**Patrol and rescue drone: product brief**

**Who needs it**
- We run beach and coastal rescue services, and we build and repair our own field equipment.
- Crews lose minutes searching for swimmers from a low boat. They need a multi-rotor drone that finds a swimmer by camera and drops a float.

**What it must do**
- Carry a packed inflatable float of 0.5 kg, 70 mm high, on a 3 mm cord loop.
- Drop the float on command, and never through loss of power.
- Hover for 17 minutes with the float on four fifths of a charge.
- Send live HD video. The view goes from straight down to 15° above level, and stays level while the aircraft rolls 25°.

**Size and mass**
- Stows ready to fly in the boat's locker, 950 × 950 × 400 mm inside.
- Stands on a 500 mm square hatch.
- At least 200 mm between neighbouring propeller discs, so that a gloved arm can reach the middle.
- At most 6.5 kg with the float, for one person to lift.

**Conditions**
- Salt spray, rain and sun.
- Landings at 1 m/s on a boat's deck.

**Must fit**
- Our payload fittings: two 10 mm rails, 60 mm apart.
- Our chargers, for six-cell lithium packs.

**Safety and service**
- One pull by hand cuts the power to all rotors.
- One person changes a damaged arm with hand tools, without opening the rest of the frame.

**Volume and cost**
- 50 a year.
- Aim: under €3,000 each for parts and labour, with under €5,000 of special tooling.

## Design

## What the locker leaves for rotors

Two limits set the rotors: 950 mm overall, and 200 mm between discs. I estimate 5.0 kg without the float and 5.5 kg with it, or 54 N. Power is the ideal hover power divided by 0.45 for propeller, motor and controller, plus 16 W for electronics.

| Layout | Result at the limits | Verdict |
|---|---|---|
| Four 14 inch rotors, 790 mm diagonal | 914 mm wide, 203 mm gaps, 910 W, 18.7 min | chosen |
| Four 13 inch rotors | 889 mm wide, 229 mm gaps, 980 W, 17.4 min, but 16.1 min with a parachute | too short |
| Four 15 inch rotors | about 20 min, but 178 mm gaps; widened to 200 mm gaps, it is 962 mm wide | doesn't fit |
| Six rotors | discs shrink to 192 mm; 1.5 times the rotor power, 12 min | too short |
| Eight rotors in four stacked pairs | 0.84 kg more, about 15 min; a 22 Ah pack to win time back makes 7.1 kg | too short or too heavy |

At the same speed a 14 inch propeller takes (14/13)⁵ = 1.45 times the power of a 13 inch one. With the 520 KV winding that suits 13 inch, this is past the motor's 35 A, so the motor has a slower one, of 470 KV.

The price of four rotors is that losing one brings the aircraft down. Over swimmers that can kill, so a self-firing parachute that also stops the rotors must be added and its lowest working height tested; below that height the aircraft must keep to one side of swimmers, even to drop the float. At about 0.3 kg it cuts hover with the float to 17.3 min. With 13 inch propellers it would be 16.1 min, and that decides for 14 inch.

## Battery and thrust

A six-cell, 16 Ah pack holds 22.2 × 16 = 355 Wh, and four fifths of that is 284 Wh. A 22 Ah pack would add about 0.7 kg and bring full thrust below twice the weight. In gusts I want about twice, even on a sagged pack.

Each motor gives 30 N at 22.2 V: 120/54 = 2.2 times the weight, and about 2 at 21 V. Hover takes 13.5 N a rotor, or 0.68 × 13.5/30 = 0.31 N m, against 0.36 N m continuous and 0.68 N m peak. With the parachute, hover takes 0.32 N m; full thrust is 120/57 = 2.1 times the weight, and about 1.9 at 21 V. For the same thrust a 14 inch propeller takes 14/13 of a 13 inch one's torque, so the motor must still be tested at its 0.68 N m. The propeller sits directly on the motor, whose own bearings take the thrust.

## A frame that can be mended

A moulded carbon shell would be light, but its moulds eat the tooling budget and one crack scraps it. I use two round plates, four straight tubes and split clamps. Carbon tube would save about 110 g over the four arms. The cost aim decides for aluminium tube and phenolic laminate.

At 1 m/s, a frame that springs 5.7 mm stops at v²/(g·x) = 18 g. The 1.93 kg battery then pushes with 340 N. If all 5.5 kg feels this, each of four feet takes 243 N.

- **Arm, 25 × 1 mm.** The weakest section is the key hole, 90 mm from the centre. The foot stands at 295 mm: 243 × 205 mm = 50 N m, over 382 mm³, gives 131 MPa. Full thrust gives 24 MPa there.
- **Leg, 16 × 1 mm.** At its socket's mouth: 243 × 50.7 mm / 166 mm³ = 74 MPa.

Decks roll, so two feet may land first. The frame is then half as stiff and springs √2 times as far, so each foot takes √2 × 243 = 344 N: 185 MPa in the arm and 105 MPa in the leg, against a yield of at least 240 MPa. The parachute's weight makes these √(5.8/5.5) = 1.03 times as high.

Legs under the motors would stand 559 mm apart, too wide for the hatch. Clamped at 237 mm and splayed 16°, they measure 436 mm over the feet.

The arm clamps stand 0.15 mm open, then meet, so more screw torque can't crush the tube. That leaves little for tolerance: the tube is held to 25 +0.01/−0.06 mm and the bores to H8, so the play is at most 0.093 mm. A nylon sleeve backs the tube at the root.

## Battery and payload under the hub

The two 10 mm rails hang from four hangers in rubber bushes. Clamps can go anywhere along them, and carry camera mount, radio shelf and battery tray. The pack lies on foam between four stops, under two straps, with 9 mm of headroom to lift it over the rear stops.

## Pointing the camera

Two direct-drive motors roll and tilt the camera; the aircraft does the turning. The roll motor turns about 220 g. Even 10 mm out of balance, that asks 0.22 × 9.81 × 0.01 = 0.022 N m, against 0.06 N m rated. The tilt motor carries less. Posts in arc slots stop both axes before their leads are strained. In forward flight the nose-down lean comes off the upward tilt. A slot to +20° would miss the view 15° above level past 5° of lean, so the slot runs to +40° and the flight controller is set to hold the lean to 25°: 40 − 25 = 15°. Four rubber balls hold the mount, and two posts in wide holes catch it if they tear.

## A release that needs no power to hold

A magnet that holds by current drops the float when power fails. A 5 mm steel pin across a notch doesn't. At three times its weight the float pulls 15 N. With friction of 0.3 on cord and cheeks, the pin needs 9 N. The crank's largest lever is 9.9 mm, so this asks 0.09 N m of the servo. Late in the stroke the slanting link also presses the pin on its guide, and the need rises to about 0.15 N m: for a moment over the 0.11 rated, but under half of the 0.34 at stall.

Locked, crank and link lie in line, so no pull along the pin turns the servo. The stroke is 11.1 mm and leaves the tip 0.6 mm inside the cheek, clear of the cord.

## Pieces at fifty a year

| Pieces | Material | Process and what it asks |
|---|---|---|
| Hub plates, motor plates, tray, deck, shelf, camera plates | phenolic laminate, 2 to 4 mm | routed: flat, rounded inner corners |
| Arms, legs, rails | aluminium 6061-T6 tube | sawn, arms and legs drilled: straight, constant section |
| Clamps, hangers, leg brackets | aluminium 6061-T6 | milled and drilled |
| Camera brackets | aluminium 5052-H32, 2.5 mm | laser-cut, one bend each |
| Dome | PC | vacuum-formed: draft, one cheap tool |
| Release housing, receiver mast | PA12 | powder-printed: no mould |
| Release pin; link | stainless steel 316; acetal | sawn and milled; laser-cut |
| End plugs, feet | rubber EPDM | moulded: simple split |
| Power board | FR4 | etched and assembled |
| Tray posts, propeller washers; arm sleeves | aluminium 6061-T6; PA6 | turned and drilled |
| Pads, dome gasket | foam | laser-cut |

Motors, propellers, speed controllers, battery, servo, camera, radios, dampers and screws are bought.

## Leads and the compass

The battery plugs into the hub's right rim from below. Pulling this plug is the hard stop. Hover draws 910/22.2 = 41 A, or 44 A with the parachute, and the connector is rated 70 A, or 150 A for 10 s. Full thrust draws about 135 A, so it must stay short. The flight controller reads the current and is set to cut it back to 70 A within 10 s, which still lifts about 1.3 times the weight. Plus and minus are twisted one whole turn on their way to the power board, so that their fields largely cancel at the compass, which stands on a plastic mast. I estimate 1.8° of compass error at full power, still to be tested. Motor leads run inside the arms.

## Assembly and service

1. Root saddles, power board, socket and speed controllers go on the bottom plate. Heavy leads are soldered from below through windows.
2. Each arm is built aside with leg and motor, laid in its saddles, keyed and clamped.
3. The rails go under the hub as one loaded carrier. Leads are plugged in, then the top plate closes the hub.
4. Flight controller, deck, mast, battery, dome and propellers follow.

To change an arm, take off the dome, remove one key screw from below, slacken four clamp screws through the top plate, unplug the motor and draw the arm out.

## Check against the brief

| Target | Verdict |
|---|---|
| Float 0.5 kg, 70 mm high | met: 86 mm under the housing |
| Drop on command, hold without power | met by layout; release under load to be tested |
| 17 min with the float | to be tested; 18.7 min calculated without the parachute; 17.3 min with it, only 2% over, so hover must be timed with it fitted |
| Live HD video | 1080p camera; the 5.8 GHz transmitter isn't yet specified for HD and must be; radio link to be tested |
| View and levelling | met in hover and forward flight: −90° to +40°, roll ±30°; the full 25° of forward lean leaves +15°; while the aircraft leans back, as in braking, the view stops short of straight down: missed there, until the tilt slot and leads allow −115° for 25° of backward lean |
| Locker | met by the model: 914 × 914 × 329 mm over the propeller discs, in 950 × 950 × 400 mm; the parachute has no place yet and may add at most 70 mm of height, to be checked |
| Hatch | met: 436 mm over the feet, on 500 mm |
| Gap between discs | met: 203 mm, of at least 200 mm |
| 6.5 kg | 5.5 kg estimated, about 5.8 kg with the parachute; to be weighed |
| Salt spray, rain, sun | to be tested: coated speed controllers, partly anodised aluminium, stainless screws; before that the plain aluminium clamps, propeller washers and spacers must be anodised too, and the power board, exposed radios, camera and gimbal controller sealed or coated |
| Landing at 1 m/s | to be tested on four feet and on two, above all the hub plates' bending; this bending and the 5.7 mm of spring aren't shown by any sum and must be worked out first, since a stiffer frame raises every landing stress |
| Rails; chargers | rails met: 10 mm at 60 mm; chargers met in cell count, six; whether they take the pack's AS150U plug must be asked |
| One pull cuts power | met by layout: one plug feeds all four rotors; the pull itself to be tested |
| Arm change | to be tried in the workshop |
| Cost and tooling | not costed, and to be priced against €3,000 and €5,000 before release; served by stock tube, routed laminate, printed parts and catalogue drives |

Weak spots that remain:

- A landing on two feet at more than 1.3 m/s can bend an arm.
- Loaded hover stays short of 20 minutes.
- Tilted fully up, the camera sees the front propellers' tips from about 25° to either side of the picture's middle.
- The frame sheds spray but isn't sealed, so a ditching may end it.
- The motor branches have no fuse, because a blown one would drop the aircraft. A shorted speed controller could then start a fire; this stays open until such a short has been tried on the ground.
- The centre of mass lies an estimated 7 mm behind the hub's axis, so the rear rotors work slightly harder.

## Not yet fit to fly over swimmers

The model that follows has no parachute. Safety over swimmers is therefore missed, and this holds up its release. Still to be worked out are the parachute's place, a way out clear of the propellers, a mounting that takes the jerk of its opening, and how it fires and stops the rotors when the main power has failed.

design.py (build123d, millimetres) builds the pieces and their assembly, and ends with product, the parts list, where each made piece names the folder of its shop programs. Its other words: bodies: what moves as one, the first standing still; joins: how the copies of a body hold; joints: a tree, each at 0 in the pose drawn; loops: pins that close a linkage; cables: drawn only; order: each copy with the way it comes from, and how far; show: about six seconds of the product at work; yearly: how many are made in a year; spec: the ratings, loads, sizes and flows of such a product; drives: what moves each axis; tools: tool points with their payload; balances: it walks, flies, swims or balances; tolerances: datums, sizes and fits that matter, by piece. Part 1 of 3:

FILE: design.py
"""Coast guard patrol quadcopter with a two-axis camera mount and a float release. The nose points to -y."""

import math

from build123d import *

# Heights are measured from the plane of the arms' axes, which lies ARM_Z above the floor.

# Screw holes. M3 screws are tightened to 0.6 N m, about 1000 N; those that draw on laminate under load have captive washers.
# Those that draw on thermoplastics (dome, mast, release housing, board spacers, battery stops) take 0.12 N m over their running torque, about 200 N.
M3, M3_CLEAR, M3_CORE = 3, 3.4, 2.5
TAP_SPARE = 1.5  # a blind hole runs three pitches past its thread
M2_5, M2_5_CLEAR = 2.5, 2.9
M2, M2_CORE = 2, 1.6
SCREW_WASHER_D, SCREW_WASHER_T = 7, 0.5

# Arms
ARM_ANGLES = (-135, -45, 45, 135)  # front right, front left, rear left, rear right
SIDE_ANGLES = (-180, -90, 0, 90)  # the bay before each arm, which holds its speed controller
MOTOR_R = 395
TUBE_D, TUBE_WALL, TUBE_EDGE = 25, 1, 0.3
TUBE_START, TUBE_END = 40, 375
TUBE_FIT, CLAMP_FIT = (-0.06, 0.01), "H8"
ROOT_CLAMPS = (46, 90)
LEG_R, LEG_CLAMP_PITCH = 237, 32
LEG_CLAMPS = (LEG_R - LEG_CLAMP_PITCH / 2, LEG_R + LEG_CLAMP_PITCH / 2)
TIP_CLAMPS = (342, 366)
PIN_D, PIN_L, PIN_WALL, PIN_SLOT, PIN_TAPER, PIN_HOLE = 3, 6, 0.6, 0.36, 0.6, 3.1  # spring pin ISO 8752
PINS = ((LEG_CLAMPS[1], -1), (TIP_CLAMPS[1], 1))  # radius, and under or over the tube
KEY_R, KEY_SLEEVE_HOLE = ROOT_CLAMPS[1], 4  # a screw from below keys the tube to the hub
TUBE_HOLES = ((KEY_R, -1), *PINS)
SLEEVE_D, SLEEVE_BORE, SLEEVE_L, SLEEVE_FLANGE, SLEEVE_EDGE = 22.7, 19, 56, 2, 0.5
SLEEVE_MOUTH_R = 1.5
PLUG_HEAD, PLUG_L, PLUG_BORE, PLUG_WALL = 3, 10, 10, 3
RUBBER_GRIP = 0.6  # by so much, on the diameter, plug and foot are tight on their tubes
BEAD_H, BEAD_R = 0.3, 0.8  # the ring that keeps them on when wet

# Split clamps
CLAMP_W, CLAMP_T, CLAMP_H = 42, 6, 17.5
CLAMP_PITCH = 34
CLAMP_GAP = 0.15  # the screws close it: the halves squeeze the tube to about 150 MPa, then meet, so that more torque can't crush it
CLAMP_CORNER, CLAMP_EDGE = 2, 0.4
CAP_WALL, CAP_EAR, CAP_ROOT_R = 2.5, 8, 3
ROOT_THREAD, ROOT_EAR, ROOT_CROWN_W, ROOT_CROWN_R = 7.5, 10, 26, 1.6
TOP_PITCH, TOP_THREAD, TOP_DRILL = 20, 6.5, 7.5

# Legs
LEG_D, LEG_WALL, LEG_L, LEG_SPLAY = 16, 1, 205, 16
LEG_SEAT, LEG_SCREW_AT, LEG_MOUTH = 5, 16, 27  # along the leg, from the bracket's top
LEG_BORE, LEG_LEAD_IN = 16.2, 0.5
BRACKET_L, BRACKET_FLANGE, BRACKET_CORNER, BRACKET_H = 40, 4.5, 3, 32
BRACKET_WAIST_R, BRACKET_WAIST_AT = 10, 24
BOSS_W, BOSS_L, BOSS_X = 20, 28, 4
FOOT_D, FOOT_GRIP, FOOT_FLOOR, FOOT_HOLLOW_D = 19, 14, 1, 10
ARM_Z = CLAMP_H + (LEG_SEAT + LEG_L + FOOT_FLOOR) * math.cos(math.radians(LEG_SPLAY)) + FOOT_D / 2

# Motors and propellers
MOTOR_PLATE_T, MOTOR_PLATE_L, MOTOR_PLATE_W, MOTOR_PLATE_NECK = 4, 85, 50, 44
MOTOR_PCD = 25
MOTOR_OPENING = 10
LEAD_SLOT_R, LEAD_SLOT_L, LEAD_SLOT_W = 17.5, 14, 6
MOTOR_D, MOTOR_H, MOTOR_BASE_D, MOTOR_BASE_T = 46, 29, 40, 4
MOTOR_TUBE_D, MOTOR_TUBE_H = 12, 22
BEARING_BORE, BEARING_D, BEARING_W = 4, 9, 4  # size 684
BEARING_ZS = (1.5, MOTOR_TUBE_H - BEARING_W)
STATOR_D, STATOR_H, STATOR_Z, STATOR_YOKE_D, STATOR_TEETH, TOOTH_W = 40, 12, 8.5, 23, 18, 1.8
COIL_R, COIL_L, COIL_W, COIL_END = 15.4, 6.2, 3.6, 2
MAGNETS, MAGNET_BORE, BELL_BORE = 24, 40.6, 43.6
BELL_Z, BELL_TOP, BELL_ROOF = 5, 26, 2
CLIP_D, CLIP_GROOVE, CLIP_T, CLIP_Z = 7, 3.2, 0.6, 0.8  # DIN 6799 3.2
PROP_SEAT_D, PROP_PILOT, PROP_PITCH = 18, 4, 12
PROP_HUB_D, PROP_HUB_H = 24, 6
PROP_ANGLES = (-11, 37, 8, 53)
BLADE = (  # radius, chord, blade angle, thickness
    (8, 16, 0, 5), (20, 19, 14, 4.6), (39, 31, 25, 3.8), (62, 37, 21, 3.2), (92, 34, 15, 2.6),
    (121, 28, 11, 2.1), (149, 20, 9, 1.6), (169, 14, 8, 1.2), (177.8, 7.5, 8, 0.8))
WASHER_D, WASHER_T, WASHER_BORE, WASHER_EDGE = 20, 2, 4.1, 0.5
MOTOR_Z = CLAMP_H + MOTOR_PLATE_T

# Hub
PLATE_D, PLATE_T = 200, 2
BOTTOM_T = 3  # the battery hangs on this plate
BOTTOM_Z, TOP_Z = -CLAMP_H - BOTTOM_T, CLAMP_H + PLATE_T  # the plates' outer faces
PLATE_CORNER = 4
DRAIN_D, ARM_WINDOW_R, ARM_WINDOW = 30, 68, (24, 26)
SOLDER_WINDOW = (12, 22)
TOP_WINDOW = ((50, -14), (70, -22), (70, 22), (50, 14))  # all under the dome
TOP_HOLE_D, ACCESS_D = 16, 7.5
RIM_SLOT_R, RIM_SLOT = 89, (13, 26)  # one takes the AS150U panel socket, the other passes leads
SOCKET_PITCH, SOCKET_EAR_T, SOCKET_DOWN, SOCKET_UP, PLUG_NOSE, PLUG_GRIP = 36, 4, 12, 8, (10, 22, 10), 14
PLUG_TIGHT = 0.06
PAD_L, PAD_W, PAD_T, PAD_CORNER = 36, 20, 2, 2  # foam tape
ESC_R, ESC_SIZE = 68, (25, 50, 11)

# Power board
BOARD_T, BOARD_SPACER, BOARD_PITCH, BOARD_HOLE = 1.6, 4, 45, 3.2
BOARD_TAB, BOARD_TAB_W, BOARD_SIDE = 50, 26, 39
BOARD_Z = -CLAMP_H + BOARD_SPACER
ESC_PADS = ((45, -5.5), (45, 5.5))  # plus and minus, on each tab
BATTERY_PADS = ((-31, 6.5), (-31, -6.5))
BATTERY_WIRE_HOLE, ESC_WIRE_HOLE = 4.4, 3  # for 10 and 14 AWG
BOARD_PLUGS = {"flight": (-8, 26), "servo": (8, 27), "gimbal": (7, -31), "video": (-7, -31)}

# Dome and what it covers
DOME_R, DOME_RISE, DOME_DRAFT, DOME_FILLET = 75, 4, 4, 4  # DOME_RISE: the sphere's centre over the rim
DOME_T = 1.2  # what a 2 mm sheet thins to
DOME_RIM_D, DOME_SCREW_R, DOME_TAB_W = 164, 88, 18
GASKET_W, GASKET_T = 5, 1.5
RIVET_NUT_HOLE, RIVET_NUT_HEAD_D, RIVET_NUT_HEAD, RIVET_NUT_L, RIVET_NUT_THREAD = 5, 8, 1, 7, 3.7
DOME_Z = TOP_Z + RIVET_NUT_HEAD  # the tabs stop on the nuts' heads, with the gasket squeezed by a third
SPACER_D = 6
DECK_AT, DECK_SPACER, DECK_EAR, DECK_WAIST_R, DECK_WAIST_AT = 41, 30, 5, 45, 73
FC_SIZE, FC_PAD_Y, FC_PORT = (44, 70, 15), 20, 10
MAST_H, MAST_D, MAST_PITCH, MAST_FOOT_W, MAST_T, MAST_FILLET = 25, 10, 30, 16, 3, 2.5
MAST_RIM, MAST_RIM_H, MAST_PLAY, MAST_LEAD_IN = 1.7, 7, 0.3, 0.6
GPS_D, GPS_H, GPS_PLUG_W = 50, 12, 7
DECK_Z = TOP_Z + DECK_SPACER

# Payload rails
RAIL_D, RAIL_WALL, RAIL_X, RAIL_FRONT, RAIL_REAR = 10, 1.5, 30, -150, 150
HANGER_Y, HANGER_T, HANGER_DROP, HANGER_W, HANGER_R = 84, 6, 12.5, 28, 10
HANGER_BORE, HANGER_PITCH, HANGER_THREAD, HANGER_EDGE, HANGER_ROOT_R = 14, 20, 7.5, 0.4, 2.5
BUSH_FLANGE_D, BUSH_FLANGE, BUSH_GRIP = 18, 2, 0.4
RAIL_CLAMP_H, RAIL_CLAMP_T, RAIL_CLAMP_SCREW, RAIL_CLAMP_L, RAIL_CLAMP_SLIT = 16, 10, 14, 19, 1  # about 190 MPa in the rail, 150 in the ring
RAIL_Z = BOTTOM_Z - HANGER_DROP
SHELF_Z = RAIL_Z + RAIL_CLAMP_H / 2  # the clamps' top

# Battery tray
TRAY_CLAMP_YS, POST_D, POST_L, POST_THREAD, POST_EDGE = (-44, 94), 8, 80, 8, 0.3  # 9 mm over the pack: to lift it, and for swelling
TRAY_T, TRAY_W, TRAY_FRONT, TRAY_REAR, TRAY_EAR_D, WING_X, WING_W = 4, 96, -63, 138, 20, -108, 34
TRAY_WINDOWS = ((-32, 32), (107, 30))  # middle and length; between them, where it bends most, the tray is whole
TRAY_WINDOW_W = 32
BATTERY_SIZE, BATTERY_Y, BATTERY_CORNER = (74, 180, 65), 36, 4
BATTERY_PAD_SIZE, BATTERY_PAD_X, BATTERY_PAD_Y = (14, 164, 4), 28.5, 36  # the pads keep the pouch off the screw heads
STRAP_YS, STRAP_W, STRAP_T, STRAP_SLOT = (-18, 66), 20, 1.2, (4, 25)
STOP_X, STOP_H, STOP_PLAY = 20, 8, 3  # the pack rides in over the rear stops and drops between the four; the straps keep it down
TRAY_TOP = RAIL_Z - RAIL_CLAMP_H / 2 - POST_L
TRAY_Z = TRAY_TOP - TRAY_T
BATTERY_Z = TRAY_TOP + BATTERY_PAD_SIZE[2]
POST_X = RAIL_X + RAIL_CLAMP_SCREW
STOP_YS = (BATTERY_Y - (BATTERY_SIZE[1] + SPACER_D) / 2, BATTERY_Y + (BATTERY_SIZE[1] + SPACER_D) / 2 + STOP_PLAY)

# Radios and arming button
RECEIVER_X, RECEIVER_SIZE = -85, (42, 28, 14)
RADIO_Y, RADIO_SIZE, RADIO_AERIAL_X, RADIO_AERIAL_L = 138, (52, 32, 13), 18, 44
SHELF_SIZE, SHELF_X, SHELF_T = (136, 36), 7, 3
BUTTON_X, BUTTON_HOLE = 63, 12.2
VIDEO_X, VIDEO_SIZE = -21, (36, 24, 10)
AERIAL_X, AERIAL_L, SMA_D, SMA_HOLE = -64, 122, 6.35, 6.5  # SMA bulkhead, 1/4-36

# Camera mount
GIMBAL_CLAMP_YS, GIMBAL_Y, GIMBAL_PLATE_XS, GIMBAL_PLATE_W = (-94, -141), -118, (-54, 72), 58
DAMPER_PITCH, DAMPER_HOLE, DAMPER_GAP, DAMPER_D, DAMPER_LIP = (128, 38), 6, 24, 16, 10  # centred over what hangs on them
DAMPED_PLATE_W, DAMPED_TONGUE_W, DAMPED_TONGUE_Y = 52, 52, -84
SAFETY_XS, SAFETY_POST_L, SAFETY_HOLE, SAFETY_WASHER_D, SAFETY_WASHER_T = (-43, 61), 30, 11, 15, 1  # they catch the mount after 4 mm
CONTROLLER_X, CONTROLLER_SIZE = 21, (40, 26, 10)
SHEET_T, BEND_R = 2.5, 2.5
GIMBAL_MOTOR_D, GIMBAL_MOTOR_H, GIMBAL_MOTOR_FACE, GIMBAL_PCD, GIMBAL_OPENING = 40, 18, 4.5, 20, 8
ROLL_X, ROLL_Y, ROLL_DROP, TILT_Y = 18, -77, 49, -133  # the roll axis passes through the centre of what it turns
ROLL_RANGE, TILT_RANGE = (-30, 30), (-90, 40)  # up: 15 above level, and 25 for the forward lean
STOP_R, STOP_POST_L, STOP_SLOT_W, STOP_LOBE_W, STOP_SPARE = 24, 20, 7.2, 14, 2  # STOP_SPARE: degrees past the range
ROLL_BRACKET_W, ROLL_BRACKET_REACH, ROLL_BRACKET_SCREW_AT, ROLL_BRACKET_PITCH = 32, 22, 16, 20
ROLL_ARM_W, ROLL_ARM_REACH, CRADLE_W = 30, 35, 28
CAMERA_SIZE, CAMERA_PITCH, LENS_D, LENS_L = (56, 26, 40), 24, 24, 10
IMU_SIZE = (14, 12, 3)
DAMPED_Z = SHELF_Z - DAMPER_GAP - PLATE_T
ROLL_Z = DAMPED_Z - ROLL_DROP
ROLL_ARM_Y = ROLL_Y - SHEET_T - GIMBAL_MOTOR_H
CRADLE_X = ROLL_X + ROLL_ARM_REACH - SHEET_T - GIMBAL_MOTOR_H
CRADLE_DROP = CAMERA_SIZE[2] / 2 + SHEET_T

# Float release. A pin lies across a notch, in two cheeks that carry the float; a crank draws it back.
# Locked, the crank stands at dead centre: nothing that acts on the pin can turn the servo.
RELEASE_Y, RELEASE_SCREWS, RELEASE_FLANGE, RELEASE_MARGIN = 8, (24, 22), 5, 4  # the flange hangs the link low enough to swing past the tray's edge
NOTCH_W, NOTCH_LEAD_IN, CHEEK_XS, CHEEK_W = 6, 2, (-9, 22), 11
RELEASE_PIN_D, RELEASE_PIN_TIP, RELEASE_PIN_TAIL, RELEASE_PIN_NOSE, RELEASE_PIN_EDGE = 5, -7.5, 31.5, 1, 0.3
RELEASE_BORE, RELEASE_LEAD_IN, RELEASE_FLAT, RELEASE_FLAT_X = 5.4, 0.5, 0.5, 23  # RELEASE_FLAT: from the pin's axis
PIVOT_X, CRANK_R, LINK_L, RELEASE_ANGLE = 28, 9, 20, 90
LINK_W, LINK_T, LINK_HOLE = 7.5, 2, 3.2
SHOULDER_D, SHOULDER_L, SHOULDER_THREAD = 3, 2.5, 3
SERVO_CASE, SERVO_MID, SERVO_DOWN, SERVO_UP, SERVO_EARS, SERVO_EAR_T = (29.5, 14), -7.5, 21, 8, 40, 2.5
SERVO_HOLES, SERVO_PILOT, SERVO_COLLAR, SERVO_SPLINE, SERVO_LEAD = (-25, 10), 1.7, 3.5, 5.8, 16
SERVO_PLAY, SERVO_SCREW_L, SERVO_POST = 0.3, 9.5, 10
HORN_W, HORN_HUB_D, HORN_T, HORN_TOP = 6, 9, 2.5, 17
SERVO_PLUG_SIZE, SERVO_PLUG_Y, SERVO_PLUG_Z = (8, 6, 22), -6, -48
RELEASE_DROP, RELEASE_H = RELEASE_FLANGE + SERVO_CASE[1] / 2, RELEASE_FLANGE + SERVO_CASE[1]  # the pin's axis, and the underside
SERVO_X, SERVO_Y = PIVOT_X + LINK_L + CRANK_R, HORN_TOP - RELEASE_FLAT
RELEASE_STROKE = CRANK_R + LINK_L - math.sqrt(LINK_L ** 2 - CRANK_R ** 2)

UP = (Align.CENTER, Align.CENTER, Align.MIN)
DOWN = (Align.CENTER, Align.CENTER, Align.MAX)
BOTH = (-1, 1)


def circles(places, d, mode=Mode.SUBTRACT):
    """Round holes, or with Mode.ADD discs, in the open sketch."""
    with Locations(*places):
        Circle(d / 2, mode=mode)


def blend(sketch, radius):
    """Rounds every sharp corner of a sketch's outline."""
    rim = sketch.faces()[0].outer_wire()
    sharp = []
    for corner in rim.vertices():
        a, b = (e.tangent_at(0 if (e @ 0 - Vector(corner)).length < 1e-5 else 1) for e in rim.edges() if e.distance_to(corner) < 1e-5)
        if abs(a.dot(b)) < 0.999:
            sharp.append(corner)
    fillet(sharp, radius)


def turned(angle, x, y):
    a = math.radians(angle)
    return x * math.cos(a) - y * math.sin(a), x * math.sin(a) + y * math.cos(a)


def square(pitch_x, pitch_y, y=0):
    return [(i * pitch_x / 2, y + j * pitch_y / 2) for j in BOTH for i in BOTH]


def four_on(pcd):
    return [turned(a, pcd / 2, 0) for a in ARM_ANGLES]


ROOT_SCREWS = [turned(a, r, s * CLAMP_PITCH / 2) for a in ARM_ANGLES for r in ROOT_CLAMPS for s in BOTH]
TOP_SCREWS = [turned(a, r, s * TOP_PITCH / 2) for a in ARM_ANGLES for r in ROOT_CLAMPS for s in BOTH]
KEY_SCREWS = four_on(2 * KEY_R)
HANGERS = square(2 * RAIL_X, 2 * HANGER_Y)
HANGER_SCREWS = [(x + s * HANGER_PITCH / 2, y) for x, y in HANGERS for s in BOTH]
BOARD_SCREWS = square(BOARD_PITCH, BOARD_PITCH)
SOCKET_SCREWS = [(-RIM_SLOT_R, s * SOCKET_PITCH / 2) for s in BOTH]
DECK_SCREWS = square(2 * DECK_AT, 2 * DECK_AT)
MAST_SCREWS = [(s * MAST_PITCH / 2, 0) for s in BOTH]
DOME_SCREWS = [turned(a, DOME_SCREW_R, 0) for a in SIDE_ANGLES]
POSTS = [(s * POST_X, y) for y in TRAY_CLAMP_YS for s in BOTH]
STOPS = [(s * STOP_X, y) for y in STOP_YS for s in BOTH]
GIMBAL_SCREWS = [(s * (RAIL_X - RAIL_CLAMP_SCREW), y) for y in GIMBAL_CLAMP_YS for s in BOTH]
SHELF_SCREWS = [(s * POST_X, RADIO_Y) for s in BOTH]
DAMPERS = [(ROLL_X + x, y) for x, y in square(*DAMPER_PITCH, GIMBAL_Y)]
SAFETY_POSTS = [(x, GIMBAL_Y) for x in SAFETY_XS]
BRACKET_SCREWS = [(ROLL_X + s * ROLL_BRACKET_PITCH / 2, ROLL_Y - ROLL_BRACKET_SCREW_AT) for s in BOTH]
HOUSING_SCREWS = square(*RELEASE_SCREWS, RELEASE_Y)


# Hub


def make_bottom_plate():
    with BuildPart() as plate:
        with BuildSketch():
            Circle(PLATE_D / 2)
            Circle(DRAIN_D / 2, mode=Mode.SUBTRACT)
            with PolarLocations(ARM_WINDOW_R, 4, 45):
                RectangleRounded(*ARM_WINDOW, PLATE_CORNER, mode=Mode.SUBTRACT)
            with PolarLocations(RIM_SLOT_R, 2):
                RectangleRounded(*RIM_SLOT, 2, mode=Mode.SUBTRACT)
            with PolarLocations(ESC_PADS[0][0], 4):  # through these the iron reaches the heavy leads' joints, under the power board
                RectangleRounded(*SOLDER_WINDOW, PLATE_CORNER, mode=Mode.SUBTRACT)
            with Locations(((BATTERY_PADS[0][0] - ESC_PADS[0][0]) / 2, 0)):
                RectangleRounded(SOLDER_WINDOW[0] + ESC_PADS[0][0] + BATTERY_PADS[0][0], SOLDER_WINDOW[1], PLATE_CORNER, mode=Mode.SUBTRACT)
            circles(ROOT_SCREWS + KEY_SCREWS + HANGER_SCREWS + BOARD_SCREWS + SOCKET_SCREWS, M3_CLEAR)
        extrude(amount=BOTTOM_T)
    return plate.part


def make_top_plate():
    with BuildSketch() as window:
        Polygon(*TOP_WINDOW, align=None)
        fillet(window.vertices(), PLATE_CORNER)
    with BuildPart() as plate:
        with BuildSketch():
            Circle(PLATE_D / 2)
            with PolarLocations(0, 4):
                add(window.sketch, mode=Mode.SUBTRACT)
            circles([(0, 0)], TOP_HOLE_D)
            circles(DOME_SCREWS, RIVET_NUT_HOLE)
            circles(HANGER_SCREWS, ACCESS_D)  # the driver reaches the rail hangers' screws
            circles(ROOT_SCREWS, M3_CLEAR)  # a 2.5 mm key slackens the root clamps, and the arm draws out
            circles(TOP_SCREWS + DECK_SCREWS, M3_CLEAR)
        extrude(amount=PLATE_T)
    return plate.part


def make_deck():
    with BuildPart() as deck:
        with BuildSketch() as outline:
            RectangleRounded(2 * (DECK_AT + DECK_EAR), 2 * (DECK_AT + DECK_EAR), DECK_EAR)
            with PolarLocations(DECK_WAIST_AT, 4):
                Circle(DECK_WAIST_R, mode=Mode.SUBTRACT)
            blend(outline, PLATE_CORNER)
            circles(MAST_SCREWS + DECK_SCREWS, M3_CLEAR)
        extrude(amount=PLATE_T)
    return deck.part


def dome_section(skin, reach):
    """Half the section through the dome's inner face, or through a face that lies skin above it, out to reach."""
    radius, base = DOME_R - DOME_T + skin, -DOME_FILLET
    x, z = turned(DOME_DRAFT, radius, 0)
    crown, shoulder = (0, DOME_RISE + radius), (x, DOME_RISE + z)
    foot = (x + (shoulder[1] - skin) * math.tan(math.radians(DOME_DRAFT)), skin)
    with BuildSketch(Plane.XZ) as section:
        with BuildLine():
            RadiusArc(crown, shoulder, radius)
            Polyline(shoulder, foot, (reach, skin), (reach, base), (0, base), crown)
        make_face()
        fillet(section.vertices().filter_by(lambda v: abs(v.Y - skin) < 1e-6 and v.X < reach - 1), DOME_FILLET - skin)
    return section.sketch


def dome_outline():
    with BuildSketch() as outline:
        Circle(DOME_RIM_D / 2)
        for angle in (0, 90):
            SlotCenterToCenter(2 * DOME_SCREW_R, DOME_TAB_W, rotation=angle)
        blend(outline, DOME_FILLET)
        circles(DOME_SCREWS, M3_CLEAR)
    return outline.sketch


def make_dome():
    outside, inside, outline = dome_section(DOME_T, PLATE_D / 2), dome_section(0, PLATE_D / 2), dome_outline()
    with BuildPart() as dome:
        revolve(outside, Axis.Z)
        revolve(inside, Axis.Z, mode=Mode.SUBTRACT)
        extrude(outline, amount=2 * DOME_R, both=True, mode=Mode.INTERSECT)
    return dome.part


def make_dome_gasket():
    with BuildPart() as gasket:
        with BuildSketch():
            Circle(DOME_RIM_D / 2)
            Circle(DOME_RIM_D / 2 - GASKET_W, mode=Mode.SUBTRACT)
        extrude(amount=GASKET_T)
    return gasket.part


def make_mast():
    """Holds the compass clear of the power board, on nothing magnetic. Two screws clock the mast, and the notch in its cup clocks the receiver by its plug."""
    seat = GPS_D / 2 + MAST_PLAY
    with BuildPart() as mast:
        with BuildSketch():
            SlotOverall(MAST_PITCH + MAST_FOOT_W, MAST_FOOT_W)
            circles(MAST_SCREWS, M3_CLEAR)
        extrude(amount=MAST_T)
        Cylinder(MAST_D / 2, MAST_H, align=UP)
        with Locations((0, 0, MAST_H - MAST_T)):
            Cylinder(seat + MAST_RIM, MAST_T + MAST_RIM_H, align=UP)
        fillet(mast.edges().filter_by(GeomType.CIRCLE).filter_by(lambda e: abs(e.radius - MAST_D / 2) < 1e-6), MAST_FILLET)
        with Locations((0, 0, MAST_H + MAST_RIM_H)):
            Cylinder(seat, MAST_RIM_H, align=DOWN, mode=Mode.SUBTRACT)
        chamfer(mast.edges().group_by(Axis.Z)[-1].sort_by(SortBy.RADIUS)[0], MAST_LEAD_IN)
        with Locations((seat, 0, MAST_H)):
            Box(GPS_PLUG_W, GPS_PLUG_W + 2 * MAST_PLAY, MAST_RIM_H, align=UP, mode=Mode.SUBTRACT)
    return mast.part


def make_power_board():
    with BuildPart() as board:
        with BuildSketch() as outline:
            Rectangle((BOARD_SIDE + BOARD_TAB_W / 2) * math.sqrt(2), (BOARD_SIDE + BOARD_TAB_W / 2) * math.sqrt(2), rotation=45)
            Rectangle(2 * BOARD_SIDE, 2 * BOARD_SIDE, mode=Mode.INTERSECT)
            Rectangle(2 * BOARD_TAB, BOARD_TAB_W)
            Rectangle(BOARD_TAB_W, 2 * BOARD_TAB)
            blend(outline, 2)
            circles(BOARD_SCREWS, BOARD_HOLE)
            circles(BATTERY_PADS, BATTERY_WIRE_HOLE)
            circles([turned(a, *pad) for a in SIDE_ANGLES for pad in ESC_PADS], ESC_WIRE_HOLE)
        extrude(amount=BOARD_T)
    return board.part


def make_foam_pad():
    with BuildPart() as pad:
        with BuildSketch():
            RectangleRounded(PAD_L, PAD_W, PAD_CORNER)
        extrude(amount=PAD_T)
    return pad.part


# Arms and legs


def make_arm_tube():
    with BuildPart() as tube:
        with BuildSketch(Plane.YZ.offset(TUBE_START)):
            Circle(TUBE_D / 2)
            Circle(TUBE_D / 2 - TUBE_WALL, mode=Mode.SUBTRACT)
        extrude(amount=TUBE_END - TUBE_START)
        with Locations(*[(r, 0, side * TUBE_D / 2) for r, side in TUBE_HOLES]):
            Cylinder(PIN_HOLE / 2, 4 * TUBE_WALL, mode=Mode.SUBTRACT)
    return tube.part


def make_root_sleeve():
    """Keeps the root clamps from crushing the tube, and the leads off its edge."""
    with BuildPart() as sleeve:
        Cylinder(TUBE_D / 2, SLEEVE_FLANGE, align=UP)
        Cylinder(SLEEVE_D / 2, SLEEVE_L, align=DOWN)
        chamfer(sleeve.edges().sort_by(Axis.Z)[0], SLEEVE_EDGE)
        Hole(SLEEVE_BORE / 2)
        fillet(sleeve.edges().group_by(Axis.Z)[-1].sort_by(SortBy.RADIUS)[0], SLEEVE_MOUTH_R)
        with Locations((-SLEEVE_D / 2, 0, TUBE_START - KEY_R)):
            Cylinder(KEY_SLEEVE_HOLE / 2, SLEEVE_D / 2, rotation=(0, 90, 0), mode=Mode.SUBTRACT)
    return sleeve.part


def make_end_plug():
    """The grommet through which the motor leads leave the tube; it is no seal, and lets water out."""
    bore = TUBE_D / 2 - TUBE_WALL + RUBBER_GRIP / 2
    with BuildPart() as plug:
        Cylinder(TUBE_D / 2, PLUG_HEAD, align=UP)
        Cylinder(bore, PLUG_L, align=DOWN)
        chamfer(plug.edges().sort_by(Axis.Z)[0], 1)
        with Locations((0, 0, -PLUG_L / 2)):
            Torus(bore + BEAD_H - BEAD_R, BEAD_R)
        Cylinder(bore - PLUG_WALL, PLUG_L, align=DOWN, mode=Mode.SUBTRACT)
        Hole(PLUG_BORE / 2)
        fillet(plug.edges().group_by(Axis.Z)[-1], 1)
    return plug.part


def clamp_bore(clamp, screw_hole=M3_CLEAR):
    """The tube's seat with its lead-ins, and the two screw holes."""
    Cylinder(TUBE_D / 2, 2 * CLAMP_T, rotation=(0, 90, 0), mode=Mode.SUBTRACT)
    chamfer(clamp.edges().filter_by(GeomType.CIRCLE).filter_by(lambda e: abs(e.radius - TUBE_D / 2) < 1e-6), CLAMP_EDGE)
    with GridLocations(0, CLAMP_PITCH, 1, 2):
        Hole(screw_hole / 2)


def saddle_profile():
    with BuildSketch(Plane.YZ) as profile:
        with Locations((0, CLAMP_GAP / 2)):
            Rectangle(CLAMP_W, CLAMP_H - CLAMP_GAP / 2, align=(Align.CENTER, Align.MIN))
        fillet(profile.vertices().group_by(Axis.Y)[-1], CLAMP_CORNER)
    return profile.sketch


def make_clamp_saddle():
    profile = saddle_profile()
    with BuildPart() as saddle:
        extrude(profile, amount=CLAMP_T / 2, both=True)
        clamp_bore(saddle)
        Hole(PIN_D / 2)
    return saddle.part


def make_root_saddle():
    """The lower half, tapped from both sides: it is fast on the bottom plate before its arm is laid in. The middle thread takes the key screw."""
    profile = saddle_profile()
    with BuildPart() as saddle:
        extrude(profile, amount=CLAMP_T / 2, both=True)
        clamp_bore(saddle, M3_CORE)
        with Locations(Pos(0, 0, CLAMP_H), Location((0, 0, CLAMP_GAP / 2), (180, 0, 0))), GridLocations(0, CLAMP_PITCH, 1, 2):
            Cylinder(M3 / 2, ROOT_THREAD, align=DOWN, mode=Mode.SUBTRACT)
        Hole(M3 / 2)
    return saddle.part


def make_root_cap():
    """The upper half: its ears take the clamp screws and its crown the top plate's, so that each arm is clamped by itself."""
    with BuildPart() as cap:
        with BuildSketch(Plane.YZ) as profile:
            with Locations((0, CLAMP_GAP / 2)):
                Rectangle(CLAMP_W, ROOT_EAR - CLAMP_GAP / 2, align=(Align.CENTER, Align.MIN))
                Rectangle(ROOT_CROWN_W, CLAMP_H - CLAMP_GAP / 2, align=(Align.CENTER, Align.MIN))
            fillet(profile.vertices().filter_by(lambda v: abs(v.Y - ROOT_EAR) < 1e-6 and abs(v.X) < CLAMP_PITCH / 2), ROOT_CROWN_R)
            fillet(profile.vertices().filter_by(lambda v: abs(v.Y - ROOT_EAR) < 1e-6 and abs(v.X) > CLAMP_PITCH / 2), CLAMP_CORNER / 2)
        extrude(amount=CLAMP_T / 2, both=True)
        clamp_bore(cap)
        with Locations((0, 0, CLAMP_H)), GridLocations(0, TOP_PITCH, 1, 2):
            Hole(M3_CORE / 2, TOP_DRILL)
            Hole(M3 / 2, TOP_THREAD)
    return cap.part


def make_clamp_cap():
    with BuildPart() as cap:
        with BuildSketch(Plane.YZ) as profile:
            Circle(TUBE_D / 2 + CAP_WALL)
            Rectangle(CLAMP_W, 2 * CAP_EAR)
            split(bisect_by=Plane.XZ.offset(-CLAMP_GAP / 2), keep=Keep.BOTTOM)
            fillet(profile.vertices().filter_by(lambda v: abs(v.Y - CAP_EAR) < 1e-6 and abs(v.X) < CLAMP_PITCH / 2), CAP_ROOT_R)
            fillet(profile.vertices().filter_by(lambda v: abs(v.Y - CAP_EAR) < 1e-6 and abs(v.X) > CLAMP_PITCH / 2), CLAMP_CORNER / 2)
        extrude(amount=CLAMP_T / 2, both=True)
        clamp_bore(cap)
    return cap.part


def make_motor_plate():
    with BuildPart() as plate:
        with BuildSketch() as outline:
            Circle(MOTOR_PLATE_W / 2)
            Rectangle(MOTOR_PLATE_L - MOTOR_PLATE_W / 2, MOTOR_PLATE_NECK, align=(Align.MAX, Align.CENTER))
            blend(outline, PLATE_CORNER)
            Circle(MOTOR_OPENING / 2, mode=Mode.SUBTRACT)
            with Locations((LEAD_SLOT_R, 0)):
                SlotOverall(LEAD_SLOT_L, LEAD_SLOT_W, rotation=90, mode=Mode.SUBTRACT)
            with Locations((sum(TIP_CLAMPS) / 2 - MOTOR_R, 0)):
                SlotOverall(TUBE_D, 2 * CLAMP_T, rotation=90, mode=Mode.SUBTRACT)
            circles(four_on(MOTOR_PCD) + [(r - MOTOR_R, s * CLAMP_PITCH / 2) for r in TIP_CLAMPS for s in BOTH], M3_CLEAR)
        extrude(amount=MOTOR_PLATE_T)
    return plate.part


LEG_AXIS = Rot(0, 180 - LEG_SPLAY, 0)  # from the bracket's top, down the leg


def leg_flange():
    with BuildSketch() as flange:
        RectangleRounded(BRACKET_L, CLAMP_W, BRACKET_CORNER)
        circles([(0, s * BRACKET_WAIST_AT) for s in BOTH], 2 * BRACKET_WAIST_R)
        blend(flange, BRACKET_CORNER)
    return flange.sketch


def leg_boss():
    with BuildSketch() as boss:
        with Locations((BOSS_X, 0)):
            SlotOverall(BOSS_L, BOSS_W)
    return boss.sketch


def make_leg_bracket():
    flange, boss = leg_flange(), leg_boss()
    with BuildPart() as bracket:
        extrude(flange, amount=BRACKET_FLANGE, dir=(0, 0, -1))
        extrude(boss, amount=BRACKET_H, dir=(0, 0, -1))
        split(bisect_by=Plane(LEG_AXIS).offset(LEG_MOUTH), keep=Keep.BOTTOM)
        with Locations(Plane(LEG_AXIS).offset(LEG_MOUTH)):
            CounterSinkHole(LEG_BORE / 2, LEG_BORE / 2 + LEG_LEAD_IN, LEG_MOUTH - LEG_SEAT, 90)
        with Locations(Plane(LEG_AXIS).offset(LEG_SCREW_AT)):
            Cylinder(M3_CLEAR / 2, CLAMP_W, rotation=(90, 0, 0), mode=Mode.SUBTRACT)
        with GridLocations(LEG_CLAMP_PITCH, CLAMP_PITCH, 2, 2):
            Hole(M3 / 2, BRACKET_FLANGE)
    return bracket.part


def make_leg_tube():
    with BuildPart() as tube:
        with BuildSketch():
            Circle(LEG_D / 2)
            Circle(LEG_D / 2 - LEG_WALL, mode=Mode.SUBTRACT)
        extrude(amount=LEG_L)
        chamfer(tube.edges().filter_by(GeomType.CIRCLE).group_by(SortBy.RADIUS)[-1], TUBE_EDGE)
        with Locations((0, 0, LEG_SCREW_AT - LEG_SEAT)):
            Cylinder(M3_CLEAR / 2, 2 * LEG_D, rotation=(90, 0, 0), mode=Mode.SUBTRACT)
    return tube.part


def make_foot():
    bore = (LEG_D - RUBBER_GRIP) / 2
    with BuildPart() as foot:
        with BuildSketch(Plane.XZ):
            with BuildLine():
                Polyline((0, FOOT_FLOOR + FOOT_D / 2), (0, FOOT_HOLLOW_D / 2))
                RadiusArc((0, FOOT_HOLLOW_D / 2), (FOOT_HOLLOW_D / 2, 0), FOOT_HOLLOW_D / 2)
                Polyline((FOOT_HOLLOW_D / 2, 0), (bore, 0), (bore, 0.5 - FOOT_GRIP), (bore + 0.5, -FOOT_GRIP), (FOOT_D / 2, -FOOT_GRIP), (FOOT_D / 2, FOOT_FLOOR))
                RadiusArc((0, FOOT_FLOOR + FOOT_D / 2), (FOOT_D / 2, FOOT_FLOOR), FOOT_D / 2)
            make_face()
        revolve(axis=Axis.Z)
        with Locations((0, 0, -FOOT_GRIP / 2)):
            Torus(bore - BEAD_H + BEAD_R, BEAD_R)
    return foot.part


# Rotor motor (bought) and propeller (bought)


def make_motor_base():
    with BuildPart() as base:
        with BuildSketch():
            Circle(MOTOR_BASE_D / 2)
            with PolarLocations(MOTOR_BASE_D / 2, 4):
                Circle(7, mode=Mode.SUBTRACT)  # open, so that water drains
            circles(four_on(MOTOR_PCD), M3)
        extrude(amount=MOTOR_BASE_T)
        Cylinder(MOTOR_TUBE_D / 2, MOTOR_TUBE_H, align=UP)
        Hole(BEARING_D / 2 - 1)
        Cylinder(BEARING_D / 2, BEARING_ZS[0] + BEARING_W, align=UP, mode=Mode.SUBTRACT)
        with Locations((0, 0, BEARING_ZS[1])):
            Cylinder(BEARING_D / 2, BEARING_W, align=UP, mode=Mode.SUBTRACT)
    return base.part


def make_motor_stator():
    with BuildPart() as stator:
        with BuildSketch(Plane.XY.offset(STATOR_Z)):
            Circle(STATOR_D / 2)
            Circle(COIL_R + COIL_L / 2 + 0.3, mode=Mode.SUBTRACT)
            with PolarLocations(STATOR_D / 2, STATOR_TEETH, 180 / STATOR_TEETH):
                Rectangle(4, 1.4, mode=Mode.SUBTRACT)
            with PolarLocations(COIL_R, STATOR_TEETH):
                Rectangle(COIL_L + 2, TOOTH_W)
            Circle(STATOR_YOKE_D / 2)
            Circle(MOTOR_TUBE_D / 2, mode=Mode.SUBTRACT)
        extrude(amount=STATOR_H)
    return stator.part


def make_motor_windings():
    with BuildPart() as windings:
        with Locations((0, 0, STATOR_Z + STATOR_H / 2)), PolarLocations(COIL_R, STATOR_TEETH):
            Box(COIL_L, COIL_W, STATOR_H + 2 * COIL_END)
            Box(COIL_L, TOOTH_W, STATOR_H, mode=Mode.SUBTRACT)
        with BuildSketch(Plane.XY.offset(STATOR_Z - COIL_END)):
            Circle(COIL_R + COIL_L / 2)
            Circle(COIL_R, mode=Mode.SUBTRACT)
        extrude(amount=-1)  # the wires that link the coils
    return windings.part


def make_motor_bearing():
    with BuildPart() as bearing:
        Cylinder(BEARING_D / 2, BEARING_W, align=UP)
        Hole(BEARING_BORE / 2 + 0.02)
    return bearing.part


def make_motor_bell():
    with BuildPart() as bell:
        with Locations((0, 0, BELL_Z)):
            Cylinder(MOTOR_D / 2, BELL_TOP - BELL_Z, align=UP)
        chamfer(bell.edges().sort_by(Axis.Z)[-1], 1.5)
        with Locations((0, 0, BELL_Z)):
            Cylinder(BELL_BORE / 2, BELL_TOP - BELL_ROOF - BELL_Z, align=UP, mode=Mode.SUBTRACT)
        with BuildSketch(Plane.XY.offset(BELL_TOP)) as vents:
            Circle(STATOR_D / 2)
            Circle(STATOR_YOKE_D / 2, mode=Mode.SUBTRACT)
            for angle in (0, 60, 120):
                Rectangle(MOTOR_D, 4, rotation=angle, mode=Mode.SUBTRACT)
            fillet(vents.vertices(), 1.5)
        extrude(amount=-BELL_ROOF, mode=Mode.SUBTRACT)
        with Locations((0, 0, MOTOR_H)):
            Cylinder(PROP_SEAT_D / 2, MOTOR_H - MOTOR_TUBE_H - 0.2, align=DOWN)
            Hole(PROP_PILOT / 2)
            with GridLocations(PROP_PITCH, 0, 2, 1):
                Hole(M3 / 2, 5)
    return bell.part


def make_motor_magnets():
    with BuildPart() as magnets:
        with BuildSketch(Plane.XY.offset(STATOR_Z)):
            Circle(BELL_BORE / 2)
            Circle(MAGNET_BORE / 2, mode=Mode.SUBTRACT)
            with PolarLocations(MAGNET_BORE / 2, MAGNETS):
                Rectangle(2, 0.8, mode=Mode.SUBTRACT)
        extrude(amount=STATOR_H)
    return magnets.part


def make_motor_shaft():
    with BuildPart() as shaft:
        Cylinder(PROP_PILOT / 2, MOTOR_H + PROP_HUB_H + WASHER_T, align=UP)
        chamfer(shaft.edges().sort_by(Axis.Z)[-1], 0.4)
        with BuildSketch(Plane.XY.offset(CLIP_Z)):
            Circle(PROP_PILOT / 2)
            Circle(CLIP_GROOVE / 2, mode=Mode.SUBTRACT)
        extrude(amount=CLIP_T, mode=Mode.SUBTRACT)
    return shaft.part


def make_motor_clip():
    with BuildPart() as clip:
        with BuildSketch(Plane.XY.offset(CLIP_Z)):
            Circle(CLIP_D / 2)
            Circle(CLIP_GROOVE / 2, mode=Mode.SUBTRACT)
            Rectangle(CLIP_D, 2.7, align=(Align.MIN, Align.CENTER), mode=Mode.SUBTRACT)
        extrude(amount=CLIP_T)
    return clip.part


def aerofoil(radius, chord, angle, thick):
    """A cambered section across the blade, its leading edge toward +y."""
    stations = ((0.04, 0.55), (0.15, 0.88), (0.35, 1), (0.6, 0.8), (0.82, 0.46), (1, 0.16))  # share of the chord, share of the thickness
    camber = 0.16 * chord * math.sin(math.radians(min(angle, 15))) / math.sin(math.radians(15))
    upper, lower = ([turned(angle, (0.45 - t) * chord, camber * t * (1 - t) + side * share * thick / 2) for t, share in stations] for side in (1, -1))
    with BuildSketch(Plane.YZ.offset(radius)) as section:
        with BuildLine():
            nose = turned(angle, 0.45 * chord, 0)
            Spline(*[(y, z + PROP_HUB_H / 2) for y, z in (*upper[::-1], nose, *lower)])
            Line(*[(y, z + PROP_HUB_H / 2) for y, z in (lower[-1], upper[-1])])
        make_face()
    return section.sketch


def make_propeller_anticlockwise():
    sections = [aerofoil(*row) for row in BLADE]
    with BuildPart() as propeller:
        blade = loft(sections)
        add(blade, rotation=(0, 0, 180))
        Cylinder(PROP_HUB_D / 2, PROP_HUB_H, align=UP)
        Hole(PROP_PILOT / 2 + 0.02)
        with GridLocations(PROP_PITCH, 0, 2, 1):
            Hole(3.2 / 2)
    return propeller.part


def make_propeller_clockwise():
    other = make_propeller_anticlockwise()
    with BuildPart() as propeller:
        mirror(other, about=Plane.XZ)
    return propeller.part


def make_propeller_washer():
    with BuildPart() as washer:
        Cylinder(WASHER_D / 2, WASHER_T, align=UP)
        chamfer(washer.edges().sort_by(Axis.Z)[-1], WASHER_EDGE)
        Hole(WASHER_BORE / 2)
        with GridLocations(PROP_PITCH, 0, 2, 1):
            Hole(M3_CLEAR / 2)
    return washer.part


# Rails, tray and shelf


def make_rail():
    with BuildPart() as rail:
        with BuildSketch(Plane.XZ.offset(-RAIL_REAR)):
            Circle(RAIL_D / 2)
            Circle(RAIL_D / 2 - RAIL_WALL, mode=Mode.SUBTRACT)
        extrude(amount=RAIL_REAR - RAIL_FRONT)
        chamfer(rail.edges().filter_by(GeomType.CIRCLE).group_by(SortBy.RADIUS)[-1], TUBE_EDGE)
    return rail.part


def make_rail_hanger():
    with BuildPart() as hanger:
        with BuildSketch(Plane.XZ) as profile:
            Rectangle(HANGER_W, HANGER_DROP, align=(Align.CENTER, Align.MIN))
            Circle(HANGER_R)
            fillet(profile.vertices().filter_by(lambda v: abs(v.Y) < 1e-6 and abs(v.X) < HANGER_R + 1), HANGER_ROOT_R)
            blend(profile, 1)
        extrude(amount=HANGER_T / 2, both=True)
        Cylinder(HANGER_BORE / 2, 2 * HANGER_T, rotation=(90, 0, 0), mode=Mode.SUBTRACT)
        chamfer(hanger.edges().filter_by(GeomType.CIRCLE).filter_by(lambda e: abs(e.radius - HANGER_BORE / 2) < 1e-6), HANGER_EDGE)
        with Locations(*[(s * HANGER_PITCH / 2, 0, HANGER_DROP) for s in BOTH]):
            Hole(M3 / 2, HANGER_THREAD + TAP_SPARE)
    return hanger.part


def rail_clamp_profile():
    with BuildSketch(Plane.XZ) as profile:
        Circle(RAIL_CLAMP_H / 2)
        Rectangle(RAIL_CLAMP_L, RAIL_CLAMP_H, align=(Align.MIN, Align.CENTER))
        blend(profile, 1)
    return profile.sketch


def make_rail_clamp():
    """One screw holds the plate or post on it and draws its slit shut."""
    profile = rail_clamp_profile()
    with BuildPart() as clamp:
        extrude(profile, amount=RAIL_CLAMP_T / 2, both=True)
        Cylinder(RAIL_D / 2, 2 * RAIL_CLAMP_T, rotation=(90, 0, 0), mode=Mode.SUBTRACT)
        chamfer(clamp.edges().filter_by(GeomType.CIRCLE).filter_by(lambda e: abs(e.radius - RAIL_D / 2) < 1e-6), CLAMP_EDGE)
        Box(2 * RAIL_CLAMP_L, 2 * RAIL_CLAMP_T, RAIL_CLAMP_SLIT, align=(Align.MIN, Align.CENTER, Align.CENTER), mode=Mode.SUBTRACT)
        with Locations((RAIL_CLAMP_SCREW, 0)):
            Hole(M3_CLEAR / 2)
    return clamp.part


def make_tray_post():
    with BuildPart() as post:
        Cylinder(POST_D / 2, POST_L, align=UP)
        chamfer(post.edges().filter_by(GeomType.CIRCLE), POST_EDGE)
        with Locations(Rot(180, 0, 0), Pos(0, 0, POST_L)):
            Hole(M3 / 2, POST_THREAD + TAP_SPARE)
    return post.part


def make_battery_tray():
    with BuildPart() as tray:
        with BuildSketch() as outline:
            with Locations((0, TRAY_FRONT)):
                Rectangle(TRAY_W, TRAY_REAR - TRAY_FRONT, align=(Align.CENTER, Align.MIN))
            Rectangle(-WING_X, WING_W, align=(Align.MAX, Align.CENTER))  # carries the control receiver, clear of the frame
            with Locations(*[(0, y) for y in TRAY_CLAMP_YS]):
                SlotCenterToCenter(2 * POST_X, TRAY_EAR_D)  # ears round the posts
            blend(outline, PLATE_CORNER)
            for y, length in TRAY_WINDOWS:
                with Locations((0, y)):
                    RectangleRounded(TRAY_WINDOW_W, length, PLATE_CORNER, mode=Mode.SUBTRACT)
            with Locations(*[(s * (BATTERY_SIZE[0] + STRAP_SLOT[0]) / 2, y) for y in STRAP_YS for s in BOTH]):
                SlotOverall(STRAP_SLOT[1], STRAP_SLOT[0], rotation=90, mode=Mode.SUBTRACT)
            circles(POSTS + STOPS + HOUSING_SCREWS, M3_CLEAR)
        extrude(amount=TRAY_T)
    return tray.part


def make_battery_pad():
    with BuildPart() as pad:
        with BuildSketch():
            RectangleRounded(*BATTERY_PAD_SIZE[:2], PAD_CORNER)
        extrude(amount=BATTERY_PAD_SIZE[2])
    return pad.part


def make_radio_shelf():
    with BuildPart() as shelf:
        with BuildSketch():
            with Locations((SHELF_X, RADIO_Y)):
                RectangleRounded(*SHELF_SIZE, 2 * PLATE_CORNER)
            circles([(BUTTON_X, RADIO_Y)], BUTTON_HOLE)
            circles(SHELF_SCREWS, M3_CLEAR)
        extrude(amount=SHELF_T)
    return shelf.part


# Camera mount


def damper_frame(width):
    """In the open sketch: a plate that ends in two ears, for the outer dampers."""
    with Locations((sum(GIMBAL_PLATE_XS) / 2, GIMBAL_Y)):
        Rectangle(GIMBAL_PLATE_XS[1] - GIMBAL_PLATE_XS[0], width)
    with Locations(*[((x + ROLL_X) / 2, y) for x, y in DAMPERS[1::2]]):
        SlotCenterToCenter(DAMPER_PITCH[0] / 2, width - DAMPER_PITCH[1])


def make_gimbal_plate():
    with BuildPart() as plate:
        with BuildSketch() as outline:
            damper_frame(GIMBAL_PLATE_W)
            with Locations((AERIAL_X / 2, GIMBAL_Y)):
                SlotCenterToCenter(-AERIAL_X, 16)  # ear for the video aerial
            blend(outline, PLATE_CORNER / 2)
            circles([(AERIAL_X, GIMBAL_Y)], SMA_HOLE)
            circles(DAMPERS, DAMPER_HOLE)
            circles(GIMBAL_SCREWS + SAFETY_POSTS, M3_CLEAR)
        extrude(amount=PLATE_T)
    return plate.part


def make_damped_plate():
    with BuildPart() as plate:
        with BuildSketch() as outline:
            damper_frame(DAMPED_PLATE_W)
            with Locations((ROLL_X, GIMBAL_Y)):
                Rectangle(DAMPED_TONGUE_W, DAMPED_TONGUE_Y - GIMBAL_Y, align=(Align.CENTER, Align.MIN))
            blend(outline, PLATE_CORNER - 1)
            circles(DAMPERS, DAMPER_HOLE)
            circles(SAFETY_POSTS, SAFETY_HOLE)  # clear of the posts, so that the dampers work
            circles(BRACKET_SCREWS, M3_CLEAR)
        extrude(amount=PLATE_T)
    return plate.part


# Each bent piece lies on z = 0 round its motor's axis and folds up along +x; reach is the outside of its flange.
BEND_OUT = BEND_R + SHEET_T


def motor_leg(width, reach):
    """In the open sketch: a strip from the bend to a round end, with a gimbal motor's holes."""
    Circle(width / 2)
    Rectangle(reach - BEND_OUT, width, align=(Align.MIN, Align.CENTER))
    Circle(GIMBAL_OPENING / 2, mode=Mode.SUBTRACT)
    circles(four_on(GIMBAL_PCD), M2_5_CLEAR)


def stop_slot(width, first, last):
    """In the open sketch: a lobe with the arc slot in which the stop post runs."""
    arc = Edge.make_circle(STOP_R, start_angle=first - STOP_SPARE, end_angle=last + STOP_SPARE)
    SlotArc(arc, STOP_LOBE_W)
    web = [turned(first + (last - first) * k / 4, STOP_R, 0) for k in range(5)]
    Polygon(turned(first, width / 2 - 2, 0), *web, *[turned(last - (last - first) * k / 4, width / 2 - 2, 0) for k in range(4)], align=None)
    SlotArc(arc, STOP_SLOT_W, mode=Mode.SUBTRACT)


def bend(width, reach):
    """In the open part: the quarter round between base and flange."""
    with Locations((reach - BEND_OUT, 0, BEND_OUT)):
        Cylinder(BEND_OUT, width, 90, rotation=(-90, 0, 0), align=(Align.MIN, Align.MIN, Align.CENTER))
        Cylinder(BEND_R, width, 90, rotation=(-90, 0, 0), align=(Align.MIN, Align.MIN, Align.CENTER), mode=Mode.SUBTRACT)


def flange_plane(reach, z):
    """The flange's outer face, with its origin z above the base and its x toward the bend."""
    return Plane((reach, 0, z), x_dir=(0, 0, -1), z_dir=(1, 0, 0))


def make_roll_bracket():
    with BuildPart() as bracket:
        with BuildSketch():
            motor_leg(ROLL_BRACKET_W, ROLL_DROP)
            circles([(STOP_R, 0)], M3_CLEAR)
        extrude(amount=SHEET_T)
        bend(ROLL_BRACKET_W, ROLL_DROP)
        with BuildSketch(flange_plane(ROLL_DROP, ROLL_BRACKET_REACH)) as flange:
            Rectangle(ROLL_BRACKET_REACH - BEND_OUT, ROLL_BRACKET_W, align=(Align.MIN, Align.CENTER))
            fillet(flange.vertices().group_by(Axis.X)[0], PLATE_CORNER)
            circles([(ROLL_BRACKET_REACH - ROLL_BRACKET_SCREW_AT, s * ROLL_BRACKET_PITCH / 2) for s in BOTH], M3_CLEAR)
        extrude(amount=-SHEET_T)
    return bracket.part


def make_roll_arm():
    with BuildPart() as arm:
        with BuildSketch():
            motor_leg(ROLL_ARM_W, ROLL_ARM_REACH)
            stop_slot(ROLL_ARM_W, 90 + ROLL_RANGE[0], 90 + ROLL_RANGE[1])
        extrude(amount=SHEET_T)
        bend(ROLL_ARM_W, ROLL_ARM_REACH)
        with BuildSketch(flange_plane(ROLL_ARM_REACH, ROLL_ARM_Y - TILT_Y)):
            with Locations((0, STOP_R / 2)):
                SlotCenterToCenter(STOP_R, STOP_LOBE_W, rotation=90)  # ear for the tilt stop
            motor_leg(ROLL_ARM_W, ROLL_ARM_Y - TILT_Y)
            circles([(0, STOP_R)], M3_CLEAR)
        extrude(amount=-SHEET_T)
    return arm.part

def make_cradle():
    length = CRADLE_X + CAMERA_PITCH / 2 + 2 * PLATE_CORNER
    with BuildPart() as cradle:
        with BuildSketch():
            motor_leg(CRADLE_W, CRADLE_DROP)
            stop_slot(CRADLE_W, 180 - TILT_RANGE[1], 180 - TILT_RANGE[0])
        extrude(amount=SHEET_T)
        bend(CRADLE_W, CRADLE_DROP)
        with BuildSketch(flange_plane(CRADLE_DROP, length)) as shelf:
            Rectangle(length - BEND_OUT, CRADLE_W, align=(Align.MIN, Align.CENTER))
            fillet(shelf.vertices().group_by(Axis.X)[0], PLATE_CORNER)
            circles([(length - CRADLE_X + s * CAMERA_PITCH / 2, 0) for s in BOTH], M3_CLEAR)
        extrude(amount=-SHEET_T)
    return cradle.part


def make_gimbal_stator():
    with BuildPart() as stator:
        Cylinder(GIMBAL_MOTOR_D / 2, GIMBAL_MOTOR_FACE, align=UP)
        chamfer(stator.edges().sort_by(Axis.Z)[0], 0.8)
        with Locations(*four_on(GIMBAL_PCD)):
            Hole(M2_5 / 2)
        Cylinder(6, GIMBAL_MOTOR_H - GIMBAL_MOTOR_FACE - 0.1, align=UP)  # bearing tube
        with BuildSketch(Plane.XY.offset(GIMBAL_MOTOR_FACE + 1)):
            Circle(35 / 2)
            with PolarLocations(14, 12):
                Rectangle(8, 1.5, mode=Mode.SUBTRACT)  # between the coils
        extrude(amount=7)
        Hole(3.02)
    return stator.part


def make_gimbal_rotor():
    with BuildPart() as rotor:
        with Locations((0, 0, GIMBAL_MOTOR_H)):
            Cylinder(GIMBAL_MOTOR_D / 2, GIMBAL_MOTOR_H - GIMBAL_MOTOR_FACE - 0.4, align=DOWN)
        chamfer(rotor.edges().sort_by(Axis.Z)[-1], 1.5)
        Cylinder(35.6 / 2, GIMBAL_MOTOR_H - GIMBAL_MOTOR_FACE, align=UP, mode=Mode.SUBTRACT)
        with Locations((0, 0, GIMBAL_MOTOR_H)):
            Cylinder(3, GIMBAL_MOTOR_H - 1, align=DOWN)  # hollow shaft
            Hole(2)
            with Locations(*four_on(GIMBAL_PCD)):
                Hole(M2_5 / 2, GIMBAL_MOTOR_FACE)
    return rotor.part


def make_camera():
    with BuildPart() as camera:
        Box(*CAMERA_SIZE)
        fillet(camera.edges(), 3)
        with Locations(Plane.XZ.offset(CAMERA_SIZE[1] / 2)):
            Cylinder(LENS_D / 2, LENS_L, align=UP)
        chamfer(camera.edges().sort_by(Axis.Y)[0], 1)
        with Locations(Plane.XZ.offset(CAMERA_SIZE[1] / 2 + LENS_L)):
            Cylinder(LENS_D / 2 - 3, 2, align=DOWN, mode=Mode.SUBTRACT)
        with Locations(*[Location((s * CAMERA_PITCH / 2, 0, -CAMERA_SIZE[2] / 2), (180, 0, 0)) for s in BOTH]):
            Hole(M3 / 2, 5)
        with Locations((-CAMERA_SIZE[0] / 2, 0, 0)):
            Box(4, 9, 4)  # plug for supply and video, on the tilt axis
    return camera.part


def make_lens():
    with BuildPart() as lens:
        with Locations(Plane.XZ.offset(CAMERA_SIZE[1] / 2 + LENS_L - 2)):
            Cylinder(LENS_D / 2 - 3, 1.5, align=UP)
        fillet(lens.edges().sort_by(Axis.Y)[0], 1)
    return lens.part


def make_damper():
    """A hollow rubber ball with a neck at each end that buttons into a plate; z = 0 is its middle."""
    half, neck, lip = DAMPER_GAP / 2, DAMPER_HOLE / 2, DAMPER_LIP / 2
    with BuildPart() as damper:
        with BuildSketch(Plane.XZ):
            with BuildLine():
                Polyline((lip, half - 1.5), (lip, half), (neck, half), (neck, half + PLATE_T), (lip - 0.5, half + PLATE_T), (neck, half + PLATE_T + 2.5), (1.5, half + PLATE_T + 2.5), (1.5, half - 3))
                mirror(about=Plane.XZ)
                ThreePointArc((lip, half - 1.5), (DAMPER_D / 2, 0), (lip, 1.5 - half))
                ThreePointArc((1.5, half - 3), (DAMPER_D / 2 - 2, 0), (1.5, 3 - half))
            make_face()
        revolve(axis=Axis.Z)
    return damper.part
